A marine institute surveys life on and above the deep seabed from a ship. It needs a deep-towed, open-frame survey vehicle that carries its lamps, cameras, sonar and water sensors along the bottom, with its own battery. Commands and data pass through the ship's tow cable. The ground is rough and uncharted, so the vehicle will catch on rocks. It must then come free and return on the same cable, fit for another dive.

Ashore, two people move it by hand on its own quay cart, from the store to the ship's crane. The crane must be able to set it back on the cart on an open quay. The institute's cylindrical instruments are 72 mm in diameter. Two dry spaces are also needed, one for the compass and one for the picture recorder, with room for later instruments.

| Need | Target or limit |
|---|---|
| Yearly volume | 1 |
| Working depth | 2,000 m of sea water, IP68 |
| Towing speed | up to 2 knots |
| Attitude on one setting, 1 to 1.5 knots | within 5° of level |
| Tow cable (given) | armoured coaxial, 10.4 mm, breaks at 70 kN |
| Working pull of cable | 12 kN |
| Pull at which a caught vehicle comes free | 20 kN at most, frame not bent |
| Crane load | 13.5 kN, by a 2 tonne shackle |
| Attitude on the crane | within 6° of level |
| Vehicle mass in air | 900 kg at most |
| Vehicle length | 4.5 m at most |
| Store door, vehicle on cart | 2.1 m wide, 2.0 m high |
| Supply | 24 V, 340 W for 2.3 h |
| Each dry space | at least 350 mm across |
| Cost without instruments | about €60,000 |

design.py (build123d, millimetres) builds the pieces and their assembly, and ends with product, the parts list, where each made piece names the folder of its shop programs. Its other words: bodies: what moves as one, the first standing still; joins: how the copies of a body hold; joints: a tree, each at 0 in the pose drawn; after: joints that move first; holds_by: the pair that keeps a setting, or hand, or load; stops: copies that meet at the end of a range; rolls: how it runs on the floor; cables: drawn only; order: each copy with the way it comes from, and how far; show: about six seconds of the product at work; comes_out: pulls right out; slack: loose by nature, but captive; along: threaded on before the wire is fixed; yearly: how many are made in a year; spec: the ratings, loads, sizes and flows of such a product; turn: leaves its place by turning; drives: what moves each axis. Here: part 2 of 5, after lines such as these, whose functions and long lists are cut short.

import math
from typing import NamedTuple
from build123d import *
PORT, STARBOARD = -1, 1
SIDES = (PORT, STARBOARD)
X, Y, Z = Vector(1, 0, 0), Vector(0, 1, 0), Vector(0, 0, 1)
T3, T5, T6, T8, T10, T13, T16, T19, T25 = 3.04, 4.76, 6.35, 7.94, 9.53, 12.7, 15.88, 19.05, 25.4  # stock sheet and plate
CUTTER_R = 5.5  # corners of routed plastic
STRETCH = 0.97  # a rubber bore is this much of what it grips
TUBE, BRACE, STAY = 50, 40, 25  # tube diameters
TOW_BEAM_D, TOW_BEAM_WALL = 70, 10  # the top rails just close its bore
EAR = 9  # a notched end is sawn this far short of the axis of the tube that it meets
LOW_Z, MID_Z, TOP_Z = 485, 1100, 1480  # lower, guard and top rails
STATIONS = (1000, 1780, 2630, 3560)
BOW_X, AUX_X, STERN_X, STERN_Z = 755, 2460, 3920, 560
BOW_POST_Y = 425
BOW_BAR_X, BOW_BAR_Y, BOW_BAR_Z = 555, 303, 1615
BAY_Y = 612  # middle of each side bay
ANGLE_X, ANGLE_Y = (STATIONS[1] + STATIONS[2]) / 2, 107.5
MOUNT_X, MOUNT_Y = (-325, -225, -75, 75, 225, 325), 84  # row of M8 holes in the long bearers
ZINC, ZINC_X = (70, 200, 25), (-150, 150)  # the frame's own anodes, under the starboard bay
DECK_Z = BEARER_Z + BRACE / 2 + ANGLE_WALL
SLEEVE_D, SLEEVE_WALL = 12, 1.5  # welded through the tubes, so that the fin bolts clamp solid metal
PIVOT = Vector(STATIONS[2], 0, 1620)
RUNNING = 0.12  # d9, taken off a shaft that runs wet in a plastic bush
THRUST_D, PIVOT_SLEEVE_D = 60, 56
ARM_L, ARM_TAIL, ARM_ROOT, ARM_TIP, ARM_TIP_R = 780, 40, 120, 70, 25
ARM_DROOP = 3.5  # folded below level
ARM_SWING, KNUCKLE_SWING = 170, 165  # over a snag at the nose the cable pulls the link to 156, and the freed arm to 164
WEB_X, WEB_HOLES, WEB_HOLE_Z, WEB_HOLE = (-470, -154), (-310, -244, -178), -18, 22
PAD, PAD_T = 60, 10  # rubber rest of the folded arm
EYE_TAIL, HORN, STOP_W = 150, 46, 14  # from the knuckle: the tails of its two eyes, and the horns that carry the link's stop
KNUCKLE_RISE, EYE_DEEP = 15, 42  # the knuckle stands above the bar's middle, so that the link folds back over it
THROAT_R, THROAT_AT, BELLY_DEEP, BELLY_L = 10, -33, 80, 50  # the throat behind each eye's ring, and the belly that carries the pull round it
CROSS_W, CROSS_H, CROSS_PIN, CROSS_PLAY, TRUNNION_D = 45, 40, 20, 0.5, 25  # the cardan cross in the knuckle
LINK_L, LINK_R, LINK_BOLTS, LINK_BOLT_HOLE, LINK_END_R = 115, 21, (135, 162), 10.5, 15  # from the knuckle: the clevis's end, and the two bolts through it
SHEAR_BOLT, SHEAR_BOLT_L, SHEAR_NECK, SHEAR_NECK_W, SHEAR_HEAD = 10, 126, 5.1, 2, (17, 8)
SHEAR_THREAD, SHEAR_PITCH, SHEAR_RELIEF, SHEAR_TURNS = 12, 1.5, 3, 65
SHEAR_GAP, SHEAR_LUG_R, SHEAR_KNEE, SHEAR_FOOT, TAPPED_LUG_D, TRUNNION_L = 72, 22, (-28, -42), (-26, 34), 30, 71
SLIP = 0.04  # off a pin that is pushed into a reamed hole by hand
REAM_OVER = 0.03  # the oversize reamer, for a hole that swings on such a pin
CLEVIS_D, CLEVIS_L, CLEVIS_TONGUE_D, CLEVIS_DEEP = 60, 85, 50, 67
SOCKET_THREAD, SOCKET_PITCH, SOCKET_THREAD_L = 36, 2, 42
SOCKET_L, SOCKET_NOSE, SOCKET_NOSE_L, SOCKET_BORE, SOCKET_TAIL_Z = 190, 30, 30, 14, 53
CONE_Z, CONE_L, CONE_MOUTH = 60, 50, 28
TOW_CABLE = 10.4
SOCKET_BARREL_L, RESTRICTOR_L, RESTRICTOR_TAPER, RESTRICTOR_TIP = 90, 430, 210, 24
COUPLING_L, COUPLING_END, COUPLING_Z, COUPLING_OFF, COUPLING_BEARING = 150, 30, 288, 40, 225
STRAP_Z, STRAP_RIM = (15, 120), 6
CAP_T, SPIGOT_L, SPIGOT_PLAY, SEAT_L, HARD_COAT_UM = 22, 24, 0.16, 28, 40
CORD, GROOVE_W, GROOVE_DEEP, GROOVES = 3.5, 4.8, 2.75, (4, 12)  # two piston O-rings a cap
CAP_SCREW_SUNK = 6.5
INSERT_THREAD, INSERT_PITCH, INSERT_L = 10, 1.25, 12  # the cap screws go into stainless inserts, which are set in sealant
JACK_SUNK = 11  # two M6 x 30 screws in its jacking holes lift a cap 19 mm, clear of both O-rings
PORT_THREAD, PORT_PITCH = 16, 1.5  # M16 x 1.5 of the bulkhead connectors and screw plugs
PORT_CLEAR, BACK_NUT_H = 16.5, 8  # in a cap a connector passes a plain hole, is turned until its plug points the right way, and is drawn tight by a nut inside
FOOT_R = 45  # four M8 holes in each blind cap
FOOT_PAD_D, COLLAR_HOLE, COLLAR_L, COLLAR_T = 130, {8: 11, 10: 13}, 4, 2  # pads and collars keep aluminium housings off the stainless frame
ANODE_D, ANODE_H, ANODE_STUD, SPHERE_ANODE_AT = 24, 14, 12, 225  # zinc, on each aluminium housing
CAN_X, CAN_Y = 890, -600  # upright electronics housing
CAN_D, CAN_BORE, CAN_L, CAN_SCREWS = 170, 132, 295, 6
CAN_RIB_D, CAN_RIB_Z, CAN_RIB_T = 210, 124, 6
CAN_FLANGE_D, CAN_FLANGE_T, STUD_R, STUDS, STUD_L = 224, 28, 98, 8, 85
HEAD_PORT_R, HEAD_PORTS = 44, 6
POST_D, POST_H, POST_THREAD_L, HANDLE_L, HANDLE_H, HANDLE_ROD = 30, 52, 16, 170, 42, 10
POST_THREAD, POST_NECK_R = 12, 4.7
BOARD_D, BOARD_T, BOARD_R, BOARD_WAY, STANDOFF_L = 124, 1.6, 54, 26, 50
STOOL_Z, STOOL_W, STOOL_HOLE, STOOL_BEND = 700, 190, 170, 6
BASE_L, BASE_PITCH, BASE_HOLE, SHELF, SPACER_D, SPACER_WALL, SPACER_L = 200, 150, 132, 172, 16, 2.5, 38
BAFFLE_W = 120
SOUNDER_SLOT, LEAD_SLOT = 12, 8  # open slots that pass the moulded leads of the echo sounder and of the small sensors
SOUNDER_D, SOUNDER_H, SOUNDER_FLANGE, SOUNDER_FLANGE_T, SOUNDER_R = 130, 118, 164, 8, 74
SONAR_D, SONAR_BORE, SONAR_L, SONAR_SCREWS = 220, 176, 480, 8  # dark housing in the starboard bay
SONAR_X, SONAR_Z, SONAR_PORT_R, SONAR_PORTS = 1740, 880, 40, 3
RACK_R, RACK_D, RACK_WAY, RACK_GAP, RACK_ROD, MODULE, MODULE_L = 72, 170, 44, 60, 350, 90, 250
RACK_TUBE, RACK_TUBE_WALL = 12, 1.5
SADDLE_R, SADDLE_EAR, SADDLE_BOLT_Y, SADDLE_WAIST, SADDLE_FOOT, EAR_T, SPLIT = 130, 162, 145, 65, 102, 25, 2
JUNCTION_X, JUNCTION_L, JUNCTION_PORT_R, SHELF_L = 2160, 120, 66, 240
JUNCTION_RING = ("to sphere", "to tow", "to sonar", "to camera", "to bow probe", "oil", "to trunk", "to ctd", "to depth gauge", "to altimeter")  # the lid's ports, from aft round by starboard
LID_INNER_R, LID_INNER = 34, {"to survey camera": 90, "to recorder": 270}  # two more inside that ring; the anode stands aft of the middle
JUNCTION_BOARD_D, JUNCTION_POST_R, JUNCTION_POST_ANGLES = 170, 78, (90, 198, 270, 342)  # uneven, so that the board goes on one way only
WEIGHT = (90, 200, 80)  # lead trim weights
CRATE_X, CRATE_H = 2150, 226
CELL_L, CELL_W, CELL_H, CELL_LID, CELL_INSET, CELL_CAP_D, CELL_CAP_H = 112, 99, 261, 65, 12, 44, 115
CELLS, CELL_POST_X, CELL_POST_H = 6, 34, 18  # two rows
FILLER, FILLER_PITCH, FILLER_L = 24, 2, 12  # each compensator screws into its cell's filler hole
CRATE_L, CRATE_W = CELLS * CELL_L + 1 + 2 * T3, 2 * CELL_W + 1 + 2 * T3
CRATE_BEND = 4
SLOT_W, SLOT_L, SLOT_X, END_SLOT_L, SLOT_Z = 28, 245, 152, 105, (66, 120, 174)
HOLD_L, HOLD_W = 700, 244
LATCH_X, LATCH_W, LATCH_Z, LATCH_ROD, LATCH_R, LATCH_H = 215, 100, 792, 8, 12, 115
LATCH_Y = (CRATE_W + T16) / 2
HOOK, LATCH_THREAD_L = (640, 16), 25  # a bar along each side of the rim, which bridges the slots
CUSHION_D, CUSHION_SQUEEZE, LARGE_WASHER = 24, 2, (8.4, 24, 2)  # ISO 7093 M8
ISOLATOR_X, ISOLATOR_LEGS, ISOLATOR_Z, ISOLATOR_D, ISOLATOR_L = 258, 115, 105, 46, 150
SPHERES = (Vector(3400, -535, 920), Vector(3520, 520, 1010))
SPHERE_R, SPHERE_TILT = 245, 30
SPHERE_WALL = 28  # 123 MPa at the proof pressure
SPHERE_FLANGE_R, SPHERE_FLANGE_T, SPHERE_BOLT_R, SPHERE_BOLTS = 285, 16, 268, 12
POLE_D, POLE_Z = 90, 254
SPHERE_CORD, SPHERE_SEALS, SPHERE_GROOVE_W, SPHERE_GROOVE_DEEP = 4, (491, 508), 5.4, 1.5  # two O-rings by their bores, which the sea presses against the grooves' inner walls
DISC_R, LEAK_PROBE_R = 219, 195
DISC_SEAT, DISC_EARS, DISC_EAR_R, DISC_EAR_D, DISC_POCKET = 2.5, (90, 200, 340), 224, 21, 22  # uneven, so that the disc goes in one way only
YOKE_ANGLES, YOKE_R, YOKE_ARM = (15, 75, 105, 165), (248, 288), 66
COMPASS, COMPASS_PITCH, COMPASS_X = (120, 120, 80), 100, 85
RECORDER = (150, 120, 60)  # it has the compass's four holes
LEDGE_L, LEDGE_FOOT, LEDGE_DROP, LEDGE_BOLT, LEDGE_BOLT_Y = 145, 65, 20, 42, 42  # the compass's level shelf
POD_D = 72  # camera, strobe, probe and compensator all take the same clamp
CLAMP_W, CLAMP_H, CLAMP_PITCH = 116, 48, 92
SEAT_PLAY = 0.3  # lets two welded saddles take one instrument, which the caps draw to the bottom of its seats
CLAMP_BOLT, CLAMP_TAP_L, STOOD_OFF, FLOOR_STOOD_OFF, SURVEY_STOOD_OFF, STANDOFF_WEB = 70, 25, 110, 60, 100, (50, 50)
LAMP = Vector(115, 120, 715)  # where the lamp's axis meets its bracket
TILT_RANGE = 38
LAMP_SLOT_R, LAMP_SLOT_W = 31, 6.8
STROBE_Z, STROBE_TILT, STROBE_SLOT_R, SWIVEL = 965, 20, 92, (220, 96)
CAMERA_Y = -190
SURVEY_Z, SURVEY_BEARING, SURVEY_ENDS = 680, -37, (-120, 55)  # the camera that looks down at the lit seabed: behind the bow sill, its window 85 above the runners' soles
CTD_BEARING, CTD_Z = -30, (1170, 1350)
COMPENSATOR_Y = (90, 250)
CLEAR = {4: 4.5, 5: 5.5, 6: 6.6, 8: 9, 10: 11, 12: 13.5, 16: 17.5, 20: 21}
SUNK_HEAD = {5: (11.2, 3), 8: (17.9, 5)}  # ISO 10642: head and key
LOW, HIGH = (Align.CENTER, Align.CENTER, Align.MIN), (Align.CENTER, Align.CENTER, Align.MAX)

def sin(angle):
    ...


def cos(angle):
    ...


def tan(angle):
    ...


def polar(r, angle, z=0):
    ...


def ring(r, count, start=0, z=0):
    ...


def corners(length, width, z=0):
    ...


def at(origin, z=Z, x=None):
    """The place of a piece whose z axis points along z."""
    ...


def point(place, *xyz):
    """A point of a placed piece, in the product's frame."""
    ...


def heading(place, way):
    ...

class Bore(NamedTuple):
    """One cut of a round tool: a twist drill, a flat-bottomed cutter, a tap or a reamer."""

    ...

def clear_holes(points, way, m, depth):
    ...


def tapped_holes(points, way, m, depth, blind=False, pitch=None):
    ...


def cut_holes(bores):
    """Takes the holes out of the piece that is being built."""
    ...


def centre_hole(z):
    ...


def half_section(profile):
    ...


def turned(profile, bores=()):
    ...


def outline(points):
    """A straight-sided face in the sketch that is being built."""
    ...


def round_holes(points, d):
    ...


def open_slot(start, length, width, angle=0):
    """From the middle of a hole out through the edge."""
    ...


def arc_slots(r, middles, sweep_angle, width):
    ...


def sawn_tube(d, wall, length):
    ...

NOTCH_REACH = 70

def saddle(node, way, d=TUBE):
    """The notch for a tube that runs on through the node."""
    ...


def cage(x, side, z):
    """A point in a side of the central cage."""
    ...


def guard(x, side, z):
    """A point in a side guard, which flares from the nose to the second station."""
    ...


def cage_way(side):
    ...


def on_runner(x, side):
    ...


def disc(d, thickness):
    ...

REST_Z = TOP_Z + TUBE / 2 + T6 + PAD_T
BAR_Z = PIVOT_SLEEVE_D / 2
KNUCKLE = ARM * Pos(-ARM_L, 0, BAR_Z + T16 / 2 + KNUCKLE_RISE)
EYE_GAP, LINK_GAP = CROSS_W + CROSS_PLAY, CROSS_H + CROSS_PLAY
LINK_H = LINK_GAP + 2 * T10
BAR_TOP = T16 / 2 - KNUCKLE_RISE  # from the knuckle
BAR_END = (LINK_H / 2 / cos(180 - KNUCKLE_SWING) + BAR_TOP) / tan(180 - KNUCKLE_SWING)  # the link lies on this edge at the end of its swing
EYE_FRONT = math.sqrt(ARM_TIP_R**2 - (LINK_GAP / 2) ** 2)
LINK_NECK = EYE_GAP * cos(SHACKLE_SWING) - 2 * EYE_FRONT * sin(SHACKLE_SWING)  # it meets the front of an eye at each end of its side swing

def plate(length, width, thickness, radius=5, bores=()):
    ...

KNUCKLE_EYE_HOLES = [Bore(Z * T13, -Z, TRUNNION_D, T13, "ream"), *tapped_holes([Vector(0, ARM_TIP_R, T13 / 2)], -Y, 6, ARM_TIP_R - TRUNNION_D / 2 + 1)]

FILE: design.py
def make_knuckle_eye():
    """One on each edge of the bar. Each holds the trunnion by a set screw, and its horn carries one end of the link's stop.
    The ring stands free on a neck, so that the link keeps its side swing however far it is folded back."""
    horn, throat = -LINK_H / 2 - 1, polar(ARM_TIP_R + THROAT_R, THROAT_AT)
    with BuildPart() as eye:
        with BuildSketch():
            Circle(ARM_TIP_R)
            outline([(-EYE_FRONT, 0), (-EYE_FRONT, horn), (-HORN, horn), (-HORN, -EYE_DEEP), (0, -BELLY_DEEP), (BELLY_L, -BELLY_DEEP), (EYE_TAIL, BAR_TOP - T16), (EYE_TAIL, BAR_TOP), (BAR_END + 15, BAR_TOP),
                     throat + polar(THROAT_R, 90 - KNUCKLE_SWING), throat, (0, 0)])
            round_holes([throat], 2 * THROAT_R)
        extrude(amount=T13)
        cut_holes(KNUCKLE_EYE_HOLES)
    return eye.part


def make_knuckle_stop():
    return plate(STOP_W, EYE_GAP, T10, 1)


TRUNNION_PROFILE = [(0, -TRUNNION_L / 2), ((TRUNNION_D - SLIP) / 2, -TRUNNION_L / 2, 1), ((TRUNNION_D - SLIP) / 2, TRUNNION_L / 2, 1), (0, TRUNNION_L / 2)]
TRUNNION_HOLES = [Bore(Z * TRUNNION_L / 2, -Z, SHEAR_BOLT, TRUNNION_L, "ream")]


def make_trunnion():
    """The cross swings on it and the shear bolt runs through it; its ends are the shearing edges."""
    return turned(TRUNNION_PROFILE, TRUNNION_HOLES)


CROSS_PIN_PROFILE = [((CROSS_PIN - RUNNING) / 2, CROSS_H / 2), ((CROSS_PIN - RUNNING) / 2, LINK_H / 2, 1), (0, LINK_H / 2)]
CROSS_HOLES = [Bore(Y * CROSS_W / 2, -Y, TRUNNION_D + REAM_OVER, CROSS_W, "ream")]


def make_link_cross():
    """A cardan block: its two pins cross the shear bolt's axis midway between the necks, so that these share a pull to the side equally."""
    with BuildPart() as cross:
        Box(CROSS_W, CROSS_W, CROSS_H)
        revolve(half_section([(r, -z, *c) for r, z, *c in CROSS_PIN_PROFILE[:0:-1]] + CROSS_PIN_PROFILE[1:]), axis=Axis.Z)
        cut_holes(CROSS_HOLES)
    return cross.part


CHEEK_HOLES = [Bore(Z * T10, -Z, CROSS_PIN, T10, "ream"), *[Bore(Vector(-x, 0, T10), -Z, LINK_BOLT_HOLE, T10) for x in LINK_BOLTS]]


def make_link_cheek():
    """One above the cross and one below; bolted to the clevis, they are its two ears."""
    with BuildPart() as cheek:
        with BuildSketch():
            Circle(LINK_R)
            outline([(0, LINK_NECK / 2), (-LINK_L / 2, LINK_NECK / 2), (-LINK_BOLTS[0], LINK_END_R), (-LINK_BOLTS[1], LINK_END_R), (-LINK_BOLTS[1], -LINK_END_R), (-LINK_BOLTS[0], -LINK_END_R), (-LINK_L / 2, -LINK_NECK / 2), (0, -LINK_NECK / 2)])
            with Locations((-LINK_BOLTS[1], 0)):
                Circle(LINK_END_R)
        extrude(amount=T10)
        cut_holes(CHEEK_HOLES)
    return cheek.part


SHEAR_LUG_HOLES = [Bore(Z * T19, -Z, SHEAR_BOLT, T19, "ream")]
TAPPED_LUG_HOLES = tapped_holes([Z * T13], -Z, SHEAR_THREAD, T13, pitch=SHEAR_PITCH)


def make_shear_lug():
    """The bolt is at the origin; the foot is notched for the tow beam. The pair is reamed in line after welding."""
    beam = Vector(STATIONS[1] - KNUCKLE.position.X, TOP_Z - KNUCKLE.position.Z)
    with BuildPart() as lug:
        with BuildSketch():
            Circle(SHEAR_LUG_R)
            outline([(-SHEAR_LUG_R, 0), SHEAR_KNEE, beam + Vector(SHEAR_FOOT[0], TOW_BEAM_D / 2), beam + X * SHEAR_FOOT[0], beam + X * SHEAR_FOOT[1], polar(SHEAR_LUG_R, -15)])
            round_holes([beam], TOW_BEAM_D)
        extrude(amount=T19)
        cut_holes(SHEAR_LUG_HOLES)
    return lug.part


def make_tapped_lug():
    """Welded outside the starboard shear lug; its thread only keeps the bolt in."""
    with BuildPart() as lug:
        with BuildSketch():
            Circle(TAPPED_LUG_D / 2)
        extrude(amount=T13)
        cut_holes(TAPPED_LUG_HOLES)
    return lug.part


SHEAR_NECKS = [T13 + T19 + SHEAR_GAP / 2 + side * (SHEAR_GAP + TRUNNION_L) / 4 - SHEAR_NECK_W / 2 for side in SIDES]
SHEAR_THREAD_END, SHEAR_RELIEF_D, SHEAR_SHANK = 12, 9.6, SHEAR_BOLT - SLIP
SHEAR_PROFILE = [(0, 0), (SHEAR_RELIEF_D / 2, 0), (SHEAR_RELIEF_D / 2, SHEAR_RELIEF), (SHEAR_THREAD / 2, SHEAR_RELIEF), (SHEAR_THREAD / 2, SHEAR_THREAD_END - 1), (SHEAR_SHANK / 2, SHEAR_THREAD_END),
                 *[(d / 2, z + w) for z in SHEAR_NECKS for d, w in ((SHEAR_SHANK, 0), (SHEAR_NECK, 0), (SHEAR_NECK, SHEAR_NECK_W), (SHEAR_SHANK, SHEAR_NECK_W))],
                 (SHEAR_SHANK / 2, SHEAR_BOLT_L - 2.5), (SHEAR_SHANK / 2 - 0.7, SHEAR_BOLT_L), *centre_hole(SHEAR_BOLT_L)]


def make_shear_bolt():
    """A plain pin, necked at each end of the trunnion and threaded only under its head: when it has parted, the head unscrews and the rest is pushed out."""
    flats, height = SHEAR_HEAD
    with BuildPart() as bolt:
        revolve(half_section(SHEAR_PROFILE), axis=Axis.Z)
        with BuildSketch():
            RegularPolygon(flats / 2, 6, major_radius=False)
        extrude(amount=-height)
    return bolt.part


def make_tow_web():
    """Stiffens the bar and takes handling lines; its lower edge is level on the rest pad."""
    keel = [(x, (REST_Z - PIVOT.Z) / cos(ARM_DROOP) - x * tan(ARM_DROOP)) for x in WEB_X]
    with BuildPart() as web:
        with BuildSketch():
            outline([(0, BAR_Z), (WEB_X[0], BAR_Z), *keel, (WEB_X[1] - 12, -55), (-95, -10), (0, -10)])
            Circle(PIVOT_SLEEVE_D / 2, mode=Mode.SUBTRACT)
            Rectangle(28, 2 * TUBE, mode=Mode.SUBTRACT)
            round_holes([(x, WEB_HOLE_Z) for x in WEB_HOLES], WEB_HOLE)
        extrude(amount=T13)
    return web.part


def make_stop_dog():  # meets the gusset when the arm lies aft, beyond any pull of the cable: it bears only the arm's weight
    with BuildPart() as dog:
        with BuildSketch():
            outline([(T10 / 2, 0), (26, 6), (36, -25), (22, -50), (T10 / 2, -50)])
            Circle(PIVOT_SLEEVE_D / 2, mode=Mode.SUBTRACT)
        extrude(amount=T13)
    return dog.part


CLEVIS_PROFILE = [(0, 0), (CLEVIS_TONGUE_D / 2, 0, 2), (CLEVIS_TONGUE_D / 2, CLEVIS_DEEP), (CLEVIS_D / 2, CLEVIS_DEEP, 1), (CLEVIS_D / 2, CLEVIS_L, 1), (SOCKET_THREAD / 2 - 1.5, CLEVIS_L), (SOCKET_THREAD / 2 - 1.5, CLEVIS_L + 4),
                  (SOCKET_THREAD / 2, CLEVIS_L + 4), (SOCKET_THREAD / 2, CLEVIS_L + SOCKET_THREAD_L, 1.5), (0, CLEVIS_L + SOCKET_THREAD_L)]
CLEVIS_HOLES = [Bore(Vector(LINK_GAP / 2, 0, x - LINK_L), -X, LINK_BOLT_HOLE, LINK_GAP) for x in LINK_BOLTS]


def make_clevis():
    """The link's cheeks are bolted to its two flats."""
    with BuildPart() as clevis:
        revolve(half_section(CLEVIS_PROFILE), axis=Axis.Z)
        with Locations(*[(side * (LINK_GAP + CLEVIS_D) / 2, 0, 0) for side in SIDES]):
            Box(CLEVIS_D, 2 * CLEVIS_D, CLEVIS_DEEP, align=LOW, mode=Mode.SUBTRACT)
        cut_holes(CLEVIS_HOLES)
    return clevis.part


# The armour runs unbroken from the ship's winch into the cone, where it is splayed and potted; the conductor leaves by the side hole,
# and its connector bears no load. Wires and resin are left out
SOCKET_CORE = SOCKET_THREAD - SOCKET_PITCH
CONE_PROFILE = [(SOCKET_BORE / 2, CONE_L), (CONE_MOUTH / 2, 0), (SOCKET_CORE / 2 - 0.1, 0, 0.5), (SOCKET_CORE / 2 - 0.1, CONE_L, 0.5)]
SOCKET_PROFILE = [(SOCKET_BORE / 2, CONE_Z + CONE_L), (SOCKET_CORE / 2, CONE_Z + CONE_L), (SOCKET_CORE / 2, SOCKET_THREAD_L + 4), (SOCKET_THREAD / 2, SOCKET_THREAD_L + 4), (SOCKET_THREAD / 2, 0, 1),
                  (CLEVIS_D / 2, 0, 1), (CLEVIS_D / 2, SOCKET_BARREL_L), (22, SOCKET_L - SOCKET_NOSE_L), (SOCKET_NOSE / 2, SOCKET_L - SOCKET_NOSE_L), (SOCKET_NOSE / 2, SOCKET_L, 1.5), (SOCKET_BORE / 2, SOCKET_L)]
SOCKET_LOCK = Vector(0, CLEVIS_D / 2, SOCKET_THREAD_L / 2)  # a set screw keeps the cable's twist from undoing the thread
SOCKET_HOLES = [Bore(Vector(0, -CLEVIS_D / 2, SOCKET_TAIL_Z), Y, 12, CLEVIS_D / 2 - 8), *tapped_holes([SOCKET_LOCK], -Y, 8, (CLEVIS_D - SOCKET_THREAD) / 2 + 2)]


def make_cable_socket():
    return turned(SOCKET_PROFILE, SOCKET_HOLES)


def make_socket_cone():
    """A smooth 16 degree basket, five cable diameters long, that runs out into the socket's bore without a step; the pull wedges the plug in it."""
    return turned(CONE_PROFILE)


def make_bend_restrictor():
    grip, bore, tip = STRETCH * SOCKET_NOSE / 2, TOW_CABLE / 2 + 0.3, RESTRICTOR_TIP / 2
    return turned([(grip, 0), (22, 0), (22, 50), (tip, RESTRICTOR_TAPER), (tip, RESTRICTOR_L, 2), (bore, RESTRICTOR_L), (bore, SOCKET_NOSE_L), (grip, SOCKET_NOSE_L)])


def make_cable_coupling():
    end = COUPLING_END / 2
    return turned([(0, 0), (end, 0, 3), (end, 40), (21, 50), (21, 105), (end, 105), (end, COUPLING_L, 3), (0, COUPLING_L)])


def make_coupling_strap():
    """Stretched over one end of the coupling, at the origin, and over the restrictor."""
    with BuildPart() as strap:
        with BuildSketch():
            with Locations((-COUPLING_OFF / 2, 0)):
                SlotCenterToCenter(COUPLING_OFF, COUPLING_END + 2 * STRAP_RIM)
            round_holes([(0, 0)], STRETCH * COUPLING_END)
            round_holes([(-COUPLING_OFF, 0)], STRETCH * RESTRICTOR_TIP)
        extrude(amount=PAD_T)
    return strap.part


# ================================================================ Pressure housings


def cap_profile(d, bore):
    """An end cap: the flange lies on z = 0, the spigot with its two O-ring grooves and lead-in points down."""
    r, floor = (bore - SPIGOT_PLAY) / 2, bore / 2 - GROOVE_DEEP
    grooves = [p for z in GROOVES[::-1] for p in ((r, -z - GROOVE_W), (floor, -z - GROOVE_W), (floor, -z), (r, -z))]
    return [(0, -SPIGOT_L), (r - 0.8, -SPIGOT_L), (r, 3 - SPIGOT_L), *grooves, (r, 0), (d / 2, 0, 0.5), (d / 2, CAP_T, 1), (0, CAP_T)]


def barrel_bore(bore, length):
    """The inside of a housing from the top down: a seal bore with a 15 degree lead-in at each end."""
    end = [(bore / 2 + 0.8, 0), (bore / 2, 3), (bore / 2, SEAT_L), (bore / 2 - 1, SEAT_L + 2)]
    return [(r, length - z) for r, z in end] + end[::-1]


def barrel_profile(d, bore, length):
    return [(d / 2, 0, 0.5), (d / 2, length, 0.5), *barrel_bore(bore, length)]


def screw_ring(d, bore, count, z=0):
    return ring((d + bore) / 4, count, 180 / count, z)


def jacking_holes(r):
    """Two cap screws, run into these, bear on the barrel's rim and draw the cap."""
    points = ring(r, 2, 0, CAP_T)
    return tapped_holes(points, -Z, 6, CAP_T) + [Bore(p, -Z, 11, JACK_SUNK, "flat", True) for p in points]


def cap_screw_holes(d, bore, count):
    points = screw_ring(d, bore, count, CAP_T)
    return clear_holes(points, -Z, 6, CAP_T) + [Bore(p, -Z, 11, CAP_SCREW_SUNK, "flat", True) for p in points] + jacking_holes((d + bore) / 4)


def barrel_holes(d, bore, count, z, way):
    return tapped_holes(screw_ring(d, bore, count, z), way, INSERT_THREAD, INSERT_L + 4, True, INSERT_PITCH)


def plain_ports(points):
    return [Bore(p + Z * CAP_T, -Z, PORT_CLEAR, CAP_T + SPIGOT_L) for p in points]


def tapped_ports(points):
    return tapped_holes([p + Z * CAP_T for p in points], -Z, PORT_THREAD, CAP_T + SPIGOT_L, pitch=PORT_PITCH)


def anode_hole(p):
    return tapped_holes([p], -Z, 8, ANODE_STUD + 3, True)


FOOT_HOLES = tapped_holes(ring(FOOT_R, 4, 45, CAP_T), -Z, 8, 18, True)
CAN_PROFILE = [(CAN_D / 2, 0, 0.5), (CAN_D / 2, CAN_RIB_Z), (CAN_RIB_D / 2, CAN_RIB_Z), (CAN_RIB_D / 2, CAN_RIB_Z + CAN_RIB_T), (CAN_D / 2, CAN_RIB_Z + CAN_RIB_T),
               (CAN_D / 2, CAN_L - CAN_FLANGE_T), (CAN_FLANGE_D / 2, CAN_L - CAN_FLANGE_T, 1), (CAN_FLANGE_D / 2, CAN_L, 1), *barrel_bore(CAN_BORE, CAN_L)]
STUD_RING = ring(STUD_R, STUDS, 180 / STUDS)
CAN_HOLES = barrel_holes(CAN_D, CAN_BORE, CAN_SCREWS, 0, Z) + tapped_holes([p + Z * CAN_L for p in STUD_RING], -Z, 12, CAN_FLANGE_T)
BOARD_POSTS = ring(BOARD_R, 3, 90)
HEAD_RING, SONAR_RING = ring(HEAD_PORT_R, HEAD_PORTS), ring(SONAR_PORT_R, SONAR_PORTS)
HEAD_CAP_HOLES = (clear_holes([p + Z * CAP_T for p in STUD_RING], -Z, 12, CAP_T) + plain_ports(HEAD_RING[:4]) + tapped_ports(HEAD_RING[4:5]) + anode_hole(HEAD_RING[5] + Z * CAP_T)
                  + tapped_holes([Z * CAP_T], -Z, 12, POST_THREAD_L + 3, True) + tapped_holes([p - Z * SPIGOT_L for p in BOARD_POSTS], Z, 4, 10, True) + jacking_holes(STUD_R))
FOOT_CAP_HOLES = cap_screw_holes(CAN_D, CAN_BORE, CAN_SCREWS) + FOOT_HOLES
BLIND_CAP_HOLES = cap_screw_holes(SONAR_D, SONAR_BORE, SONAR_SCREWS) + FOOT_HOLES
RACK_RODS = ring(RACK_R, 4, 45)
SONAR_CAP_HOLES = cap_screw_holes(SONAR_D, SONAR_BORE, SONAR_SCREWS) + tapped_ports(SONAR_RING[:1]) + plain_ports(SONAR_RING[1:]) + tapped_holes([p - Z * SPIGOT_L for p in RACK_RODS], Z, 8, 16, True)
LID_PORTS = {**{name: (JUNCTION_PORT_R, 360 * k / len(JUNCTION_RING)) for k, name in enumerate(JUNCTION_RING)}, **{name: (LID_INNER_R, a) for name, a in LID_INNER.items()}}  # radius and angle
OIL_AT = LID_PORTS.pop("oil")
JUNCTION_POSTS = [polar(JUNCTION_POST_R, a) for a in JUNCTION_POST_ANGLES]
JUNCTION_LID_HOLES = (cap_screw_holes(SONAR_D, SONAR_BORE, SONAR_SCREWS) + plain_ports([polar(*p) for p in LID_PORTS.values()]) + tapped_ports([polar(*OIL_AT), Vector()])  # the middle port lets the air out as the oil goes in
                      + anode_hole(Vector(LID_INNER_R, 0, CAP_T)) + tapped_holes([p - Z * SPIGOT_L for p in JUNCTION_POSTS], Z, 4, 10, True))


def wide_barrel_holes(length):
    return barrel_holes(SONAR_D, SONAR_BORE, SONAR_SCREWS, 0, Z) + barrel_holes(SONAR_D, SONAR_BORE, SONAR_SCREWS, length, -Z)


def make_electronics_barrel():
    return turned(CAN_PROFILE, CAN_HOLES)


def make_head_cap():
    return turned(cap_profile(CAN_FLANGE_D, CAN_BORE), HEAD_CAP_HOLES)


def make_foot_cap():
    return turned(cap_profile(CAN_D, CAN_BORE), FOOT_CAP_HOLES)


def make_sonar_barrel():
    return turned(barrel_profile(SONAR_D, SONAR_BORE, SONAR_L), wide_barrel_holes(SONAR_L))


def make_junction_barrel():
    return turned(barrel_profile(SONAR_D, SONAR_BORE, JUNCTION_L), wide_barrel_holes(JUNCTION_L))


def make_blind_cap():
    return turned(cap_profile(SONAR_D, SONAR_BORE), BLIND_CAP_HOLES)


def make_sonar_cap():
    return turned(cap_profile(SONAR_D, SONAR_BORE), SONAR_CAP_HOLES)


def make_junction_lid():
    return turned(cap_profile(SONAR_D, SONAR_BORE), JUNCTION_LID_HOLES)


HANDLE_POST_PROFILE = [(0, -POST_THREAD_L), (POST_THREAD / 2, -POST_THREAD_L, 1), (POST_THREAD / 2, -3), (POST_NECK_R, -3), (POST_NECK_R, 0), (POST_D / 2, 0, 0.5), (POST_D / 2, POST_H, 1), (0, POST_H)]


def make_handle_post():
    return turned(HANDLE_POST_PROFILE)


HANDLE_GAP = 1  # the ends of the loop meet on the post, where they are welded


def make_handle():
    r, half = HANDLE_H / 2, (HANDLE_L - HANDLE_H) / 2
    with BuildPart() as handle:
        with BuildLine():
            Line((HANDLE_GAP / 2, 0), (half, 0))
            ThreePointArc((half, 0), (half + r, r), (half, HANDLE_H))
            Line((half, HANDLE_H), (-half, HANDLE_H))
            ThreePointArc((-half, HANDLE_H), (-half - r, r), (-half, 0))
            Line((-half, 0), (-HANDLE_GAP / 2, 0))
        with BuildSketch(Plane.YZ.offset(HANDLE_GAP / 2)):
            Circle(HANDLE_ROD / 2)
        sweep()
    return handle.part


def round_board(thickness, screw_hole, screws=BOARD_POSTS, d=BOARD_D):
    with BuildPart() as board:
        with BuildSketch():
            Circle(d / 2)
            Circle(BOARD_WAY / 2, mode=Mode.SUBTRACT)
            round_holes(screws, screw_hole)
        extrude(amount=thickness)
    return board.part


# Where wires land on each board, as (radius, angle)
TERMINALS = {
    "relay": {"battery": (46, 0), "strobe": (46, 120), "lamp": (46, 180), "feed": (46, 302), "control": (27, 60)},
    "power": {"feed": (46, 302), "sensors": (46, 60), "logic": (46, 180)},
    "command": {"logic": (46, 180), "control": (46, 120), "bus": (46, 60), "modem": (46, 0), "leak": (50, 240)},
    "junction": LID_PORTS,
}


def make_power_board():
    return round_board(BOARD_T, 4.3)


def make_relay_board():
    return round_board(BOARD_T, 4.3)


def make_command_board():
    return round_board(BOARD_T, 4.3)


def make_junction_board():
    """A keyed plug under each connector, and a fuse for each branch. It lies in oil at sea pressure, so none of its parts has a sealed hollow."""
    return round_board(BOARD_T, 4.3, JUNCTION_POSTS, JUNCTION_BOARD_D)


MODEM, MODEM_Y = (64, 30, 26), 32
MODEM_SCREWS = [Vector(side * 24, MODEM_Y) for side in SIDES]


def make_chassis_disc():
    return round_board(T3, CLEAR[4], BOARD_POSTS + MODEM_SCREWS)


def make_cable_modem():
    with BuildPart() as modem:
        Box(*MODEM, align=LOW)
        cut_holes([Bore(p - Y * MODEM_Y, Z, 4, 9) for p in MODEM_SCREWS])
    return modem.part


def make_anode():
    return turned([(0, -ANODE_STUD), (4, -ANODE_STUD, 0.6), (4, 0), (ANODE_D / 2, 0), (ANODE_D / 2, ANODE_H, 3), (0, ANODE_H)])


def make_frame_anode():
    return plate(*ZINC, 10, clear_holes([Y * side * MOUNT_Y for side in SIDES], Z, 8, ZINC[2]))


def make_insulating_pad():
    with BuildPart() as pad:
        with BuildSketch():
            Circle(FOOT_PAD_D / 2)
            round_holes(ring(FOOT_R, 4, 45), CLEAR[8])
        extrude(amount=T3)
    return pad.part


def make_insulating_collar(m):
    """Its flange lies on z = 0, and its shank goes down into the plate."""
    bore, shank = m / 2 + 0.1, COLLAR_HOLE[m] / 2 - 0.1
    return turned([(bore, -COLLAR_L), (shank, -COLLAR_L, 0.4), (shank, 0), (m + 1, 0), (m + 1, COLLAR_T), (bore, COLLAR_T)])


def make_leak_probe():
    return disc(24, 8)


def make_rack_disc():
    with BuildPart() as piece:
        with BuildSketch():
            Circle(RACK_D / 2)
            Circle(RACK_WAY / 2, mode=Mode.SUBTRACT)
            round_holes(RACK_RODS, CLEAR[8])
        extrude(amount=T5)
    return piece.part


def make_rack_spacer():
    return sawn_tube(RACK_TUBE, RACK_TUBE_WALL, RACK_GAP)


def make_sonar_transceiver():
    with BuildPart() as module:
        with BuildSketch():
            RectangleRounded(MODULE, MODULE, 6)
        extrude(amount=MODULE_L)
        Cylinder(RACK_WAY / 2 - 0.2, T5, align=HIGH)  # its socket, which centres it in the disc
    return module.part


# ---- The upright housing stands on a cage of plates round the echo sounder
BASE = Pos(CAN_X, CAN_Y, STOOL_Z)
BASE_BOLTS = corners(BASE_PITCH, BASE_PITCH)
BASE_TOP = T10 + 3 * SPACER_L + 2 * T3
CAN = BASE * Pos(0, 0, BASE_TOP + T6 + T3 + CAP_T)
HEAD = CAN * Pos(0, 0, CAN_L) * Rot(0, 0, -360 / STUDS)
SOUNDER_SCREWS = ring(SOUNDER_R, 4, 45)
BASE_PLATE_HOLES = tapped_holes([p + Z * T10 for p in BASE_BOLTS], -Z, 10, T10) + tapped_holes([p + Z * T10 for p in SOUNDER_SCREWS], -Z, 6, T10)
STOOL_LEGS = ((BOW_X - CAN_X, STOOL_Z - on_runner(BOW_X, PORT).Z - TUBE / 2), (STATIONS[0] - CAN_X, STOOL_Z - LOW_Z - TUBE / 2))  # x and height


def make_stool():
    (fore, fore_h), (aft, aft_h) = STOOL_LEGS
    with BuildPart() as stool:
        with BuildSketch(Plane.XZ):
            with BuildLine():
                FilletPolyline((fore, -fore_h), (fore, -T5 / 2), (aft, -T5 / 2), (aft, -aft_h), radius=STOOL_BEND + T5 / 2)
            trace(line_width=T5)
        extrude(amount=STOOL_W / 2, both=True)
        cut_holes([Bore(Vector(), -Z, STOOL_HOLE, T5), *clear_holes(BASE_BOLTS, -Z, 10, T5)])
    return stool.part


def make_base_plate():
    with BuildPart() as base:
        with BuildSketch():
            RectangleRounded(BASE_L, STOOL_W, 20)
            Circle(BASE_HOLE / 2, mode=Mode.SUBTRACT)
            open_slot((0, 0), BASE_L, SOUNDER_SLOT)
        extrude(amount=T10)
        cut_holes(BASE_PLATE_HOLES)
    return base.part


def make_base_shelf():
    with BuildPart() as shelf:
        with BuildSketch():
            RectangleRounded(SHELF, STOOL_W, 10)
            Circle(BASE_HOLE / 2, mode=Mode.SUBTRACT)
            round_holes(BASE_BOLTS, CLEAR[10])
        extrude(amount=T3)
    return shelf.part


def make_base_top():
    with BuildPart() as top:
        with BuildSketch():
            RectangleRounded(BASE_L + 2 * T3, STOOL_W, 20)
            round_holes(BASE_BOLTS, CLEAR[10])
            round_holes(ring(FOOT_R, 4, 45), COLLAR_HOLE[8])
        extrude(amount=T6)
    return top.part


def make_baffle():
    return plate(BAFFLE_W, BASE_TOP - 1, T3, 2)


def make_spacer():
    return sawn_tube(SPACER_D, SPACER_WALL, SPACER_L)


def make_echo_sounder():
    r = SOUNDER_D / 2
    profile = [(0, -20), (r, -20, 4), (r, -SOUNDER_FLANGE_T), (SOUNDER_FLANGE / 2, -SOUNDER_FLANGE_T), (SOUNDER_FLANGE / 2, 0), (r, 0), (r, SOUNDER_H, 3), (0, SOUNDER_H)]
    return turned(profile, clear_holes(SOUNDER_SCREWS, -Z, 6, SOUNDER_FLANGE_T))


# ---- The sonar housing lies in two insulating saddles
SONAR = at((SONAR_X, BAY_Y, SONAR_Z), X, Z)
SONAR_HEAD = SONAR * Pos(0, 0, SONAR_L)
SADDLE_X = [ANGLE_X + x for x in (MOUNT_X[0], MOUNT_X[2])]
SADDLE_DROP = SONAR_Z - DECK_Z
STRAP_HOLES = clear_holes([Vector(side * SADDLE_BOLT_Y, SPLIT / 2 + EAR_T, T25 / 2) for side in SIDES], -Y, 8, EAR_T)
SADDLE_HOLES = tapped_holes([b.at for b in STRAP_HOLES], -Y, 8, EAR_T) + clear_holes([Vector(side * MOUNT_Y, SADDLE_DROP, T25 / 2) for side in SIDES], -Y, 8, EAR_T)


def half_collar(foot):
    with BuildPart() as collar:
        with BuildSketch() as shape:
            Circle(SADDLE_R)
            Rectangle(2 * SADDLE_EAR, SPLIT + 2 * EAR_T)
            if foot:
                Rectangle(2 * SADDLE_WAIST, SADDLE_DROP, align=(Align.CENTER, Align.MIN))
                with Locations((0, SADDLE_DROP - EAR_T / 2)):
                    Rectangle(2 * SADDLE_FOOT, EAR_T)
            fillet(shape.vertices(), CUTTER_R)
            if foot:
                round_holes([(0, (SADDLE_R + SADDLE_DROP - EAR_T) / 2)], SADDLE_WAIST)
            Circle(SONAR_D / 2, mode=Mode.SUBTRACT)
            with Locations((0, SPLIT / 2)):
                Rectangle(4 * SADDLE_EAR, 2 * SADDLE_R, align=(Align.CENTER, Align.MAX), mode=Mode.SUBTRACT)
        extrude(amount=T25)
        cut_holes(SADDLE_HOLES if foot else STRAP_HOLES)
    return collar.part


def make_sonar_saddle():
    return half_collar(foot=True)


def make_sonar_strap():
    return half_collar(foot=False)


JUNCTION = Pos(JUNCTION_X, 0, LOW_Z + TUBE / 2 + T5 + T3 + CAP_T)
JUNCTION_HEAD = JUNCTION * Pos(0, 0, JUNCTION_L)


def make_junction_shelf():
    edge = [(x, cage(JUNCTION_X + x, STARBOARD, 0).Y + 5) for x in (-SHELF_L / 2, SHELF_L / 2)]
    with BuildPart() as shelf:
        with BuildSketch():
            outline(edge + [(x, -y) for x, y in edge[::-1]])
            round_holes(ring(FOOT_R, 4, 45), COLLAR_HOLE[8])
            round_holes([(0, side * 210) for side in SIDES], 140)  # water runs through
        extrude(amount=T5)
    return shelf.part


def make_trim_weight():
    return plate(*WEIGHT, 10, clear_holes([Y * side * MOUNT_Y for side in SIDES], Z, 8, WEIGHT[2]))


# ================================================================ Battery

CRATE = Pos(CRATE_X, -BAY_Y, DECK_Z)
CRATE_SCREWS = [Vector(ANGLE_X + x - CRATE_X, side * MOUNT_Y) for x in (MOUNT_X[0], MOUNT_X[4]) for side in SIDES]
CRATE_FLOOR_HOLES = [Bore(p + Z * T8, -Z, CLEAR[8], T8, sink=SUNK_HEAD[8][0] + 0.4) for p in CRATE_SCREWS]
HOLD = CRATE * Pos(0, 0, T8 + CELL_H)
LATCHES = corners(2 * LATCH_X, 2 * LATCH_Y)
LATCH_LEGS = [p + X * side * LATCH_W / 2 for p in LATCHES for side in SIDES]
ISOLATOR_FEET = [Vector(ISOLATOR_X + side * ISOLATOR_LEGS / 2, -LATCH_Y) for side in SIDES]
HOLD_DOWN_HOLES = [Bore(p + Z * T25, -Z, SLEEVE_D + 1, T25) for p in LATCH_LEGS] + clear_holes([p + Z * T25 for p in ISOLATOR_FEET], -Z, 6, T25)
HOOK_TOP = LATCH_R + HOOK[1]  # above the bottom of a latch bolt
HOOK_HOLES = [Bore(Vector(p.X, HOOK_TOP, T16 / 2), -Y, LATCH_ROD + 0.5, HOOK[1] + 1) for p in LATCH_LEGS if p.Y > 0]
SLEEVE_FOOT = LATCH_Z + HOOK_TOP - DECK_Z  # above the crate's underside
LATCH_SLEEVE_L = round(T8 + CELL_H + T25 + PAD_T - CUSHION_SQUEEZE - SLEEVE_FOOT, 1)


def make_crate_floor():
    return plate(CRATE_L, CRATE_W, T8, CRATE_BEND + T3, CRATE_FLOOR_HOLES)


def make_crate_wall():
    """One side and one end of the crate; two make its four walls."""
    x, y = (CRATE_L - T3) / 2, (CRATE_W - T3) / 2
    with BuildPart() as wall:
        with BuildSketch():
            with BuildLine():
                FilletPolyline((x - T3 / 2, -y), (-x, -y), (-x, y - T3 / 2), radius=CRATE_BEND + T3 / 2)
            trace(line_width=T3)
        extrude(amount=CRATE_H - T8)
        with BuildSketch(Plane.XZ.offset(y)):
            with Locations(*[(side * SLOT_X, z) for side in SIDES for z in SLOT_Z]):
                SlotOverall(SLOT_L, SLOT_W)
        extrude(amount=T3, both=True, mode=Mode.SUBTRACT)
        with BuildSketch(Plane.YZ.offset(-x)):
            with Locations(*[(0, z) for z in SLOT_Z]):
                SlotOverall(END_SLOT_L, SLOT_W)
        extrude(amount=T3, both=True, mode=Mode.SUBTRACT)
    return wall.part


def make_crate_hook():
    """Each latch bolt is threaded up through it, and lies with its whole bend on a saddle."""
    with BuildPart() as hook:
        with BuildSketch():
            with Locations((0, LATCH_R + HOOK[1] / 2)):
                RectangleRounded(*HOOK, 3)
            with Locations(*[(side * LATCH_X, LATCH_R) for side in SIDES]):
                SlotOverall(LATCH_W - LATCH_ROD - 0.5, 2 * LATCH_R - LATCH_ROD)
        extrude(amount=T16)
        cut_holes(HOOK_HOLES)
    return hook.part


def make_latch_sleeve():
    return sawn_tube(SLEEVE_D, SLEEVE_WALL, LATCH_SLEEVE_L)

def make_latch_cushion():
    return sawn_tube(CUSHION_D, (CUSHION_D - SLEEVE_D - 0.5) / 2, PAD_T)


def make_hold_down():
    with BuildPart() as frame:
        with BuildSketch():
            RectangleRounded(HOLD_L, HOLD_W, 8)
            RectangleRounded(CELLS * CELL_L - 2 * CELL_INSET + 2, 2 * (CELL_W - CELL_INSET + 1), CUTTER_R, mode=Mode.SUBTRACT)
        extrude(amount=T25)
        cut_holes(HOLD_DOWN_HOLES)
    return frame.part


def make_latch_bolt():
    with BuildPart() as bolt:
        with BuildLine():
            FilletPolyline((-LATCH_W / 2, LATCH_H), (-LATCH_W / 2, 0), (LATCH_W / 2, 0), (LATCH_W / 2, LATCH_H), radius=LATCH_R)
        with BuildSketch(Plane((-LATCH_W / 2, LATCH_H, 0), z_dir=-Y)):
            Circle(LATCH_ROD / 2)
        sweep()
    return bolt.part


def make_cell():
    with BuildPart() as cell:
        with BuildSketch():
            RectangleRounded(CELL_L - 0.4, CELL_W - 0.4, 6)
        extrude(amount=CELL_H)
        with BuildSketch(Plane.XY.offset(CELL_H)):
            RectangleRounded(CELL_L - 2 * CELL_INSET, CELL_W - 2 * CELL_INSET, 6)
        extrude(amount=CELL_LID)
        with Locations(*[(side * CELL_POST_X, 0, CELL_H + CELL_LID) for side in SIDES]):
            Cylinder(7, CELL_POST_H, align=LOW)
        with Locations((0, 0, CELL_H + CELL_LID)):
            Hole(FILLER / 2, FILLER_L + 4)
    return cell.part


def make_cell_compensator():
    r = CELL_CAP_D / 2
    return turned([(0, -FILLER_L), (FILLER / 2, -FILLER_L, 1), (FILLER / 2, 0), (r - 6, 0), (r - 6, 14), (r, 20), (r, CELL_CAP_H - 38), (r - 9, CELL_CAP_H - 26), (r - 9, CELL_CAP_H - 16),
                   (r - 5, CELL_CAP_H - 16), (r - 5, CELL_CAP_H, 3), (0, CELL_CAP_H)])


def make_isolator():
    with BuildPart() as isolator:
        with Locations(at(Z * ISOLATOR_Z, X)):
            Cylinder(ISOLATOR_D / 2, ISOLATOR_L)
        chamfer(isolator.edges().filter_by(GeomType.CIRCLE), 4)
        feet = [X * side * ISOLATOR_LEGS / 2 for side in SIDES]
        with Locations(*feet):
            Cylinder(7, ISOLATOR_Z, align=LOW)
        with Locations(Z * ISOLATOR_Z):
            Cylinder(11, ISOLATOR_D / 2 + 16, align=LOW)  # the isolating plug
        cut_holes([Bore(p, Z, 6, 14) for p in feet])
    return isolator.part


# ================================================================ Stern spheres

# The port sphere holds the compass, the starboard one the recorder for the cameras' pictures; each has a leak probe at the foot of its disc
GLOBES = [at(centre, Vector(-cos(SPHERE_TILT), 0, -sin(SPHERE_TILT)), -Y) for centre in SPHERES]  # z leaves the forward pole, y points up along the flange
DISC_SCREWS = [polar(DISC_EAR_R, a) for a in DISC_EARS]
SPHERE_BOLT_RING = ring(SPHERE_BOLT_R, SPHERE_BOLTS)
YOKE_BOLTS = [polar(SPHERE_BOLT_R, a) for a in YOKE_ANGLES]
SPHERE_ANODE = polar(SPHERE_BOLT_R, SPHERE_ANODE_AT)
POLE_INSIDE = SPHERE_R - SPHERE_WALL - 2
HEMISPHERE_HOLES = (clear_holes(SPHERE_BOLT_RING, Z, 8, SPHERE_FLANGE_T) + clear_holes(YOKE_BOLTS, Z, 10, SPHERE_FLANGE_T) + tapped_holes([SPHERE_ANODE], Z, 8, SPHERE_FLANGE_T)
                    + tapped_holes([Z * POLE_Z], -Z, PORT_THREAD, POLE_Z - POLE_INSIDE, pitch=PORT_PITCH) + tapped_holes(DISC_SCREWS, Z, 5, 16, True))


def hemisphere_section():
    with BuildSketch(Plane.XZ) as section:
        Circle(SPHERE_R)
        outline([(0, 0), (SPHERE_FLANGE_R, 0), (SPHERE_FLANGE_R - 0.5, SPHERE_FLANGE_T), (0, SPHERE_FLANGE_T)])
        outline([(0, 0), (POLE_D / 2 + 2, 0), (POLE_D / 2 + 2, POLE_INSIDE), (POLE_D / 2, POLE_Z), (0, POLE_Z)])
        Circle(SPHERE_R - SPHERE_WALL, mode=Mode.SUBTRACT)
        Rectangle(2 * SPHERE_R, 2 * SPHERE_R, align=(Align.MIN, Align.MIN), mode=Mode.INTERSECT)
        fillet(section.vertices().sort_by_distance((SPHERE_R, SPHERE_FLANGE_T))[0], 6)
        fillet(section.vertices().sort_by_distance((POLE_D / 2 + 1, SPHERE_R - 4))[0], 4)
    return section.sketch


def make_hemisphere():
    """Each half has half the depth of the two O-rings' grooves, and a seat for the disc that centres them; between the two, the walls bear on each other."""
    with BuildPart() as half:
        revolve(hemisphere_section(), axis=Axis.Z)
        with BuildSketch():
            Circle(DISC_R + 0.3)
            with Locations(*DISC_SCREWS):
                Circle(DISC_POCKET / 2)
        extrude(amount=DISC_SEAT, mode=Mode.SUBTRACT)
        with BuildSketch():
            for bore in SPHERE_SEALS[::-1]:
                Circle(bore / 2 + SPHERE_GROOVE_W)
                Circle(bore / 2, mode=Mode.SUBTRACT)
        extrude(amount=SPHERE_GROOVE_DEEP, mode=Mode.SUBTRACT)
        cut_holes(HEMISPHERE_HOLES)
    return half.part


COMPASS_SCREWS = corners(COMPASS_PITCH, COMPASS_PITCH)
DISC_HOLES = [Bore(p + Z * T5, -Z, CLEAR[5], T5, sink=SUNK_HEAD[5][0] + 0.4) for p in DISC_SCREWS]
LEDGE_LEAN = 90 - SPHERE_TILT
LEDGE_KNEE = T5 / 2 * tan(LEDGE_LEAN / 2)
LEDGE_BOLTS = [Vector(side * LEDGE_BOLT_Y, LEDGE_BOLT - LEDGE_DROP) for side in SIDES]  # on the disc
LEDGE = Pos(point(GLOBES[0], 0, -LEDGE_DROP, -DISC_SEAT))


def make_sphere_disc():
    """Screwed into the after half by its three ears."""
    with BuildPart() as piece:
        with BuildSketch():
            Circle(DISC_R)
            with Locations(*DISC_SCREWS):
                Circle(DISC_EAR_D / 2)
            round_holes(ring(155, 6), 100)
            round_holes(LEDGE_BOLTS + COMPASS_SCREWS, CLEAR[6])
        extrude(amount=T5)
        cut_holes(DISC_HOLES)
    return piece.part


def make_compass_shelf():
    """Its foot is bolted to the leaning disc, and it carries the compass level and square to the keel."""
    knee = Vector(LEDGE_KNEE, T5 / 2)
    up, into = Vector(-cos(LEDGE_LEAN), 0, sin(LEDGE_LEAN)), Vector(sin(LEDGE_LEAN), 0, cos(LEDGE_LEAN))
    with BuildPart() as shelf:
        with BuildSketch(Plane.XZ):
            with BuildLine():
                FilletPolyline(knee + polar(LEDGE_FOOT, 180 - LEDGE_LEAN), knee, knee + X * LEDGE_L, radius=STOOL_BEND + T5 / 2)
            trace(line_width=T5)
        extrude(amount=COMPASS[1] / 2, both=True)
        cut_holes(clear_holes([p + X * COMPASS_X for p in COMPASS_SCREWS], Z, 6, T5))
        cut_holes(clear_holes([up * LEDGE_BOLT + Y * side * LEDGE_BOLT_Y - into for side in SIDES], into, 6, T5 + 2))
    return shelf.part


def make_compass():
    return plate(*COMPASS, 8, [Bore(p, Z, 6, 14) for p in COMPASS_SCREWS])


def make_recorder():
    return plate(*RECORDER, 8, [Bore(p, Z, 6, 14) for p in COMPASS_SCREWS])


YOKES = [globe * Pos(0, 0, SPHERE_FLANGE_T + SPACER_L + COLLAR_T) for globe in GLOBES]


def yoke_notches(side):
    """For the guard rail and the sphere rail, where they cross the middle of the plate."""
    yoke = YOKES[SIDES.index(side)]
    middle, back = point(yoke, 0, 0, T10 / 2), yoke.inverse()
    x = middle.X - (MID_Z - middle.Z) * tan(SPHERE_TILT)
    return [saddle(point(back, node), heading(back, way), d) for node, way, d in ((guard(x, side, MID_Z), X, TUBE), (cage(x, side, MID_Z), cage_way(side), BRACE))]


def yoke_plate(side, notches=()):
    """An arch from the guard rail to the sphere rail; each arm is notched, and welded half way round its rail."""
    left, right = sorted((b.at + b.way * NOTCH_REACH for b in yoke_notches(side)), key=lambda p: p.X)
    low, high = left.Y - YOKE_ARM / 2, left.Y + YOKE_ARM / 2
    with BuildPart() as yoke:
        with BuildSketch():
            Circle(YOKE_R[1])
            outline([(left.X + EAR, low), (-YOKE_R[0], 60), (YOKE_R[0], 60), (right.X - EAR, low), (right.X - EAR, high), (left.X + EAR, high)])
            Circle(YOKE_R[0], mode=Mode.SUBTRACT)
            with Locations((0, 45)):
                Rectangle(4 * YOKE_R[1], 2 * YOKE_R[1], align=(Align.CENTER, Align.MAX), mode=Mode.SUBTRACT)
            round_holes(YOKE_BOLTS, COLLAR_HOLE[10])
        extrude(amount=T10)
        cut_holes(notches)
    return yoke.part


def make_sphere_yoke():
    return yoke_plate(PORT, yoke_notches(PORT))


def make_starboard_yoke():
    return yoke_plate(STARBOARD, yoke_notches(STARBOARD))


# ================================================================ Instruments and their mounts

CLAMP_HOLES = clear_holes([Vector(side * CLAMP_PITCH / 2, CLAMP_H, T25 / 2) for side in SIDES], -Y, 8, CLAMP_H - SPLIT / 2)
CLAMP_TAPS = tapped_holes([Vector(side * CLAMP_PITCH / 2, SPLIT / 2, T16 / 2) for side in SIDES], Y, 8, CLAMP_TAP_L, True)


def make_clamp_cap():
    with BuildPart() as clamp:
        with BuildSketch() as block:
            outline([(-CLAMP_W / 2, SPLIT / 2), (CLAMP_W / 2, SPLIT / 2), (CLAMP_W / 2, CLAMP_H), (-CLAMP_W / 2, CLAMP_H)])
            fillet(block.vertices().group_by(Axis.Y)[-1], 3)
            Circle(POD_D / 2, mode=Mode.SUBTRACT)
        extrude(amount=T25)
        cut_holes(CLAMP_HOLES)
    return clamp.part


def clamp_saddle(reach=None, tube=TUBE):
    """The fixed half of a clamp, with a tail that is notched for a tube that runs along the instrument."""
    half = [(CLAMP_W / 2, SPLIT / 2), (CLAMP_W / 2, CLAMP_H)] + ([(0.4 * tube, CLAMP_H + 12), (0.4 * tube, reach)] if reach else [])
    with BuildPart() as saddle_plate:
        with BuildSketch():
            outline(half + [(-x, y) for x, y in half[::-1]])
            round_holes([(0, -SEAT_PLAY / 2)], POD_D + SEAT_PLAY)
            if reach:
                round_holes([(0, reach)], tube)
        extrude(amount=T16)
        cut_holes(CLAMP_TAPS)
    return saddle_plate.part


def make_camera_saddle():
    return clamp_saddle(BRACE / 2 + STOOD_OFF, BRACE)


def make_probe_saddle():
    return clamp_saddle(TUBE / 2 + STOOD_OFF)


def make_floor_saddle():
    return clamp_saddle(TUBE / 2 + FLOOR_STOOD_OFF)


def make_survey_saddle():
    return clamp_saddle(TUBE / 2 + SURVEY_STOOD_OFF)


def make_strobe_saddle():
    return clamp_saddle()


def make_mount_web():
    return plate(*STANDOFF_WEB, T16, 1)


def mount(on_tube, outward, along, reach):
    """The middle of a clamp: z is the instrument's axis, y points away from the tube that carries it."""
    return at(on_tube + outward * reach, along, outward.cross(along))


CAMERA = mount(Vector(BOW_BAR_X, CAMERA_Y, BOW_BAR_Z), X, -Y, BRACE / 2 + STOOD_OFF)
CTD = [mount(cage(STATIONS[2], PORT, z), polar(1, CTD_BEARING), Z, TUBE / 2 + STOOD_OFF) for z in CTD_Z]
COMPENSATOR = [mount(Vector(STATIONS[0], y, LOW_Z), Z, -Y, TUBE / 2 + FLOOR_STOOD_OFF) for y in COMPENSATOR_Y]
SURVEY = mount(Vector(BOW_X, BOW_POST_Y, SURVEY_Z), polar(1, SURVEY_BEARING), Z, TUBE / 2 + SURVEY_STOOD_OFF)
STROBE_LEVEL = mount(cage(STATIONS[0], STARBOARD, STROBE_Z), Y, Z, TUBE / 2 + STANDOFF_WEB[0] + T10 + T13 + CLAMP_H)
STROBE = STROBE_LEVEL * Rot(0, STROBE_TILT, 0)
QUADRANT_HOLES = tapped_holes([Vector(side * STROBE_SLOT_R, 0, T10) for side in SIDES], -Z, 8, T10) + [Bore(Z * T10, -Z, 12, T10, "ream")]
SWIVEL_HOLES = [Bore(Z * T13, -Z, 12.1, T13, "ream")]


def make_quadrant_plate():
    return plate(*SWIVEL, T10, 20, QUADRANT_HOLES)


def make_swivel_plate():
    """Its two slots let the strobe swing from straight down to the end of its range."""
    with BuildPart() as swivel:
        with BuildSketch():
            RectangleRounded(*SWIVEL, 20)
            arc_slots(STROBE_SLOT_R, (0, 180), TILT_RANGE, CLEAR[8])
        extrude(amount=T13)
        cut_holes(SWIVEL_HOLES)
    return swivel.part


STROBE_TOP, STROBE_NECK, STROBE_HOOD = 75, -160, (-225, 105)


def make_strobe():
    r, (rim_z, rim_r) = POD_D / 2, STROBE_HOOD
    return turned([(0, STROBE_NECK - 6), (r + 18, STROBE_NECK - 6), (rim_r - 3, rim_z), (rim_r, rim_z), (r + 24, STROBE_NECK + 4), (r + 8, STROBE_NECK + 4), (r + 8, STROBE_NECK + 22), (r, STROBE_NECK + 22),
                   (r, STROBE_TOP - 24), (r + 4, STROBE_TOP - 24), (r + 4, STROBE_TOP - 8, 2), (12, STROBE_TOP - 8), (12, STROBE_TOP + 14), (0, STROBE_TOP + 14)])


def glass_dome(r, length):
    with BuildPart() as glass:
        Cylinder(r, length - r, align=LOW)
        with Locations(Z * (length - r)):
            Sphere(r, arc_size1=0, align=LOW)
    return glass.part


def make_strobe_lamp():
    return glass_dome(26, 46)


LAMP_AT = at(LAMP, Y, X)  # z runs across to starboard, y down
LAMP_SCREWS = [polar(LAMP_SLOT_R, a) for a in (90, 270)]
LAMP_TAIL, LAMP_FLANGE_T, LAMP_NECK = -85, 12, 70
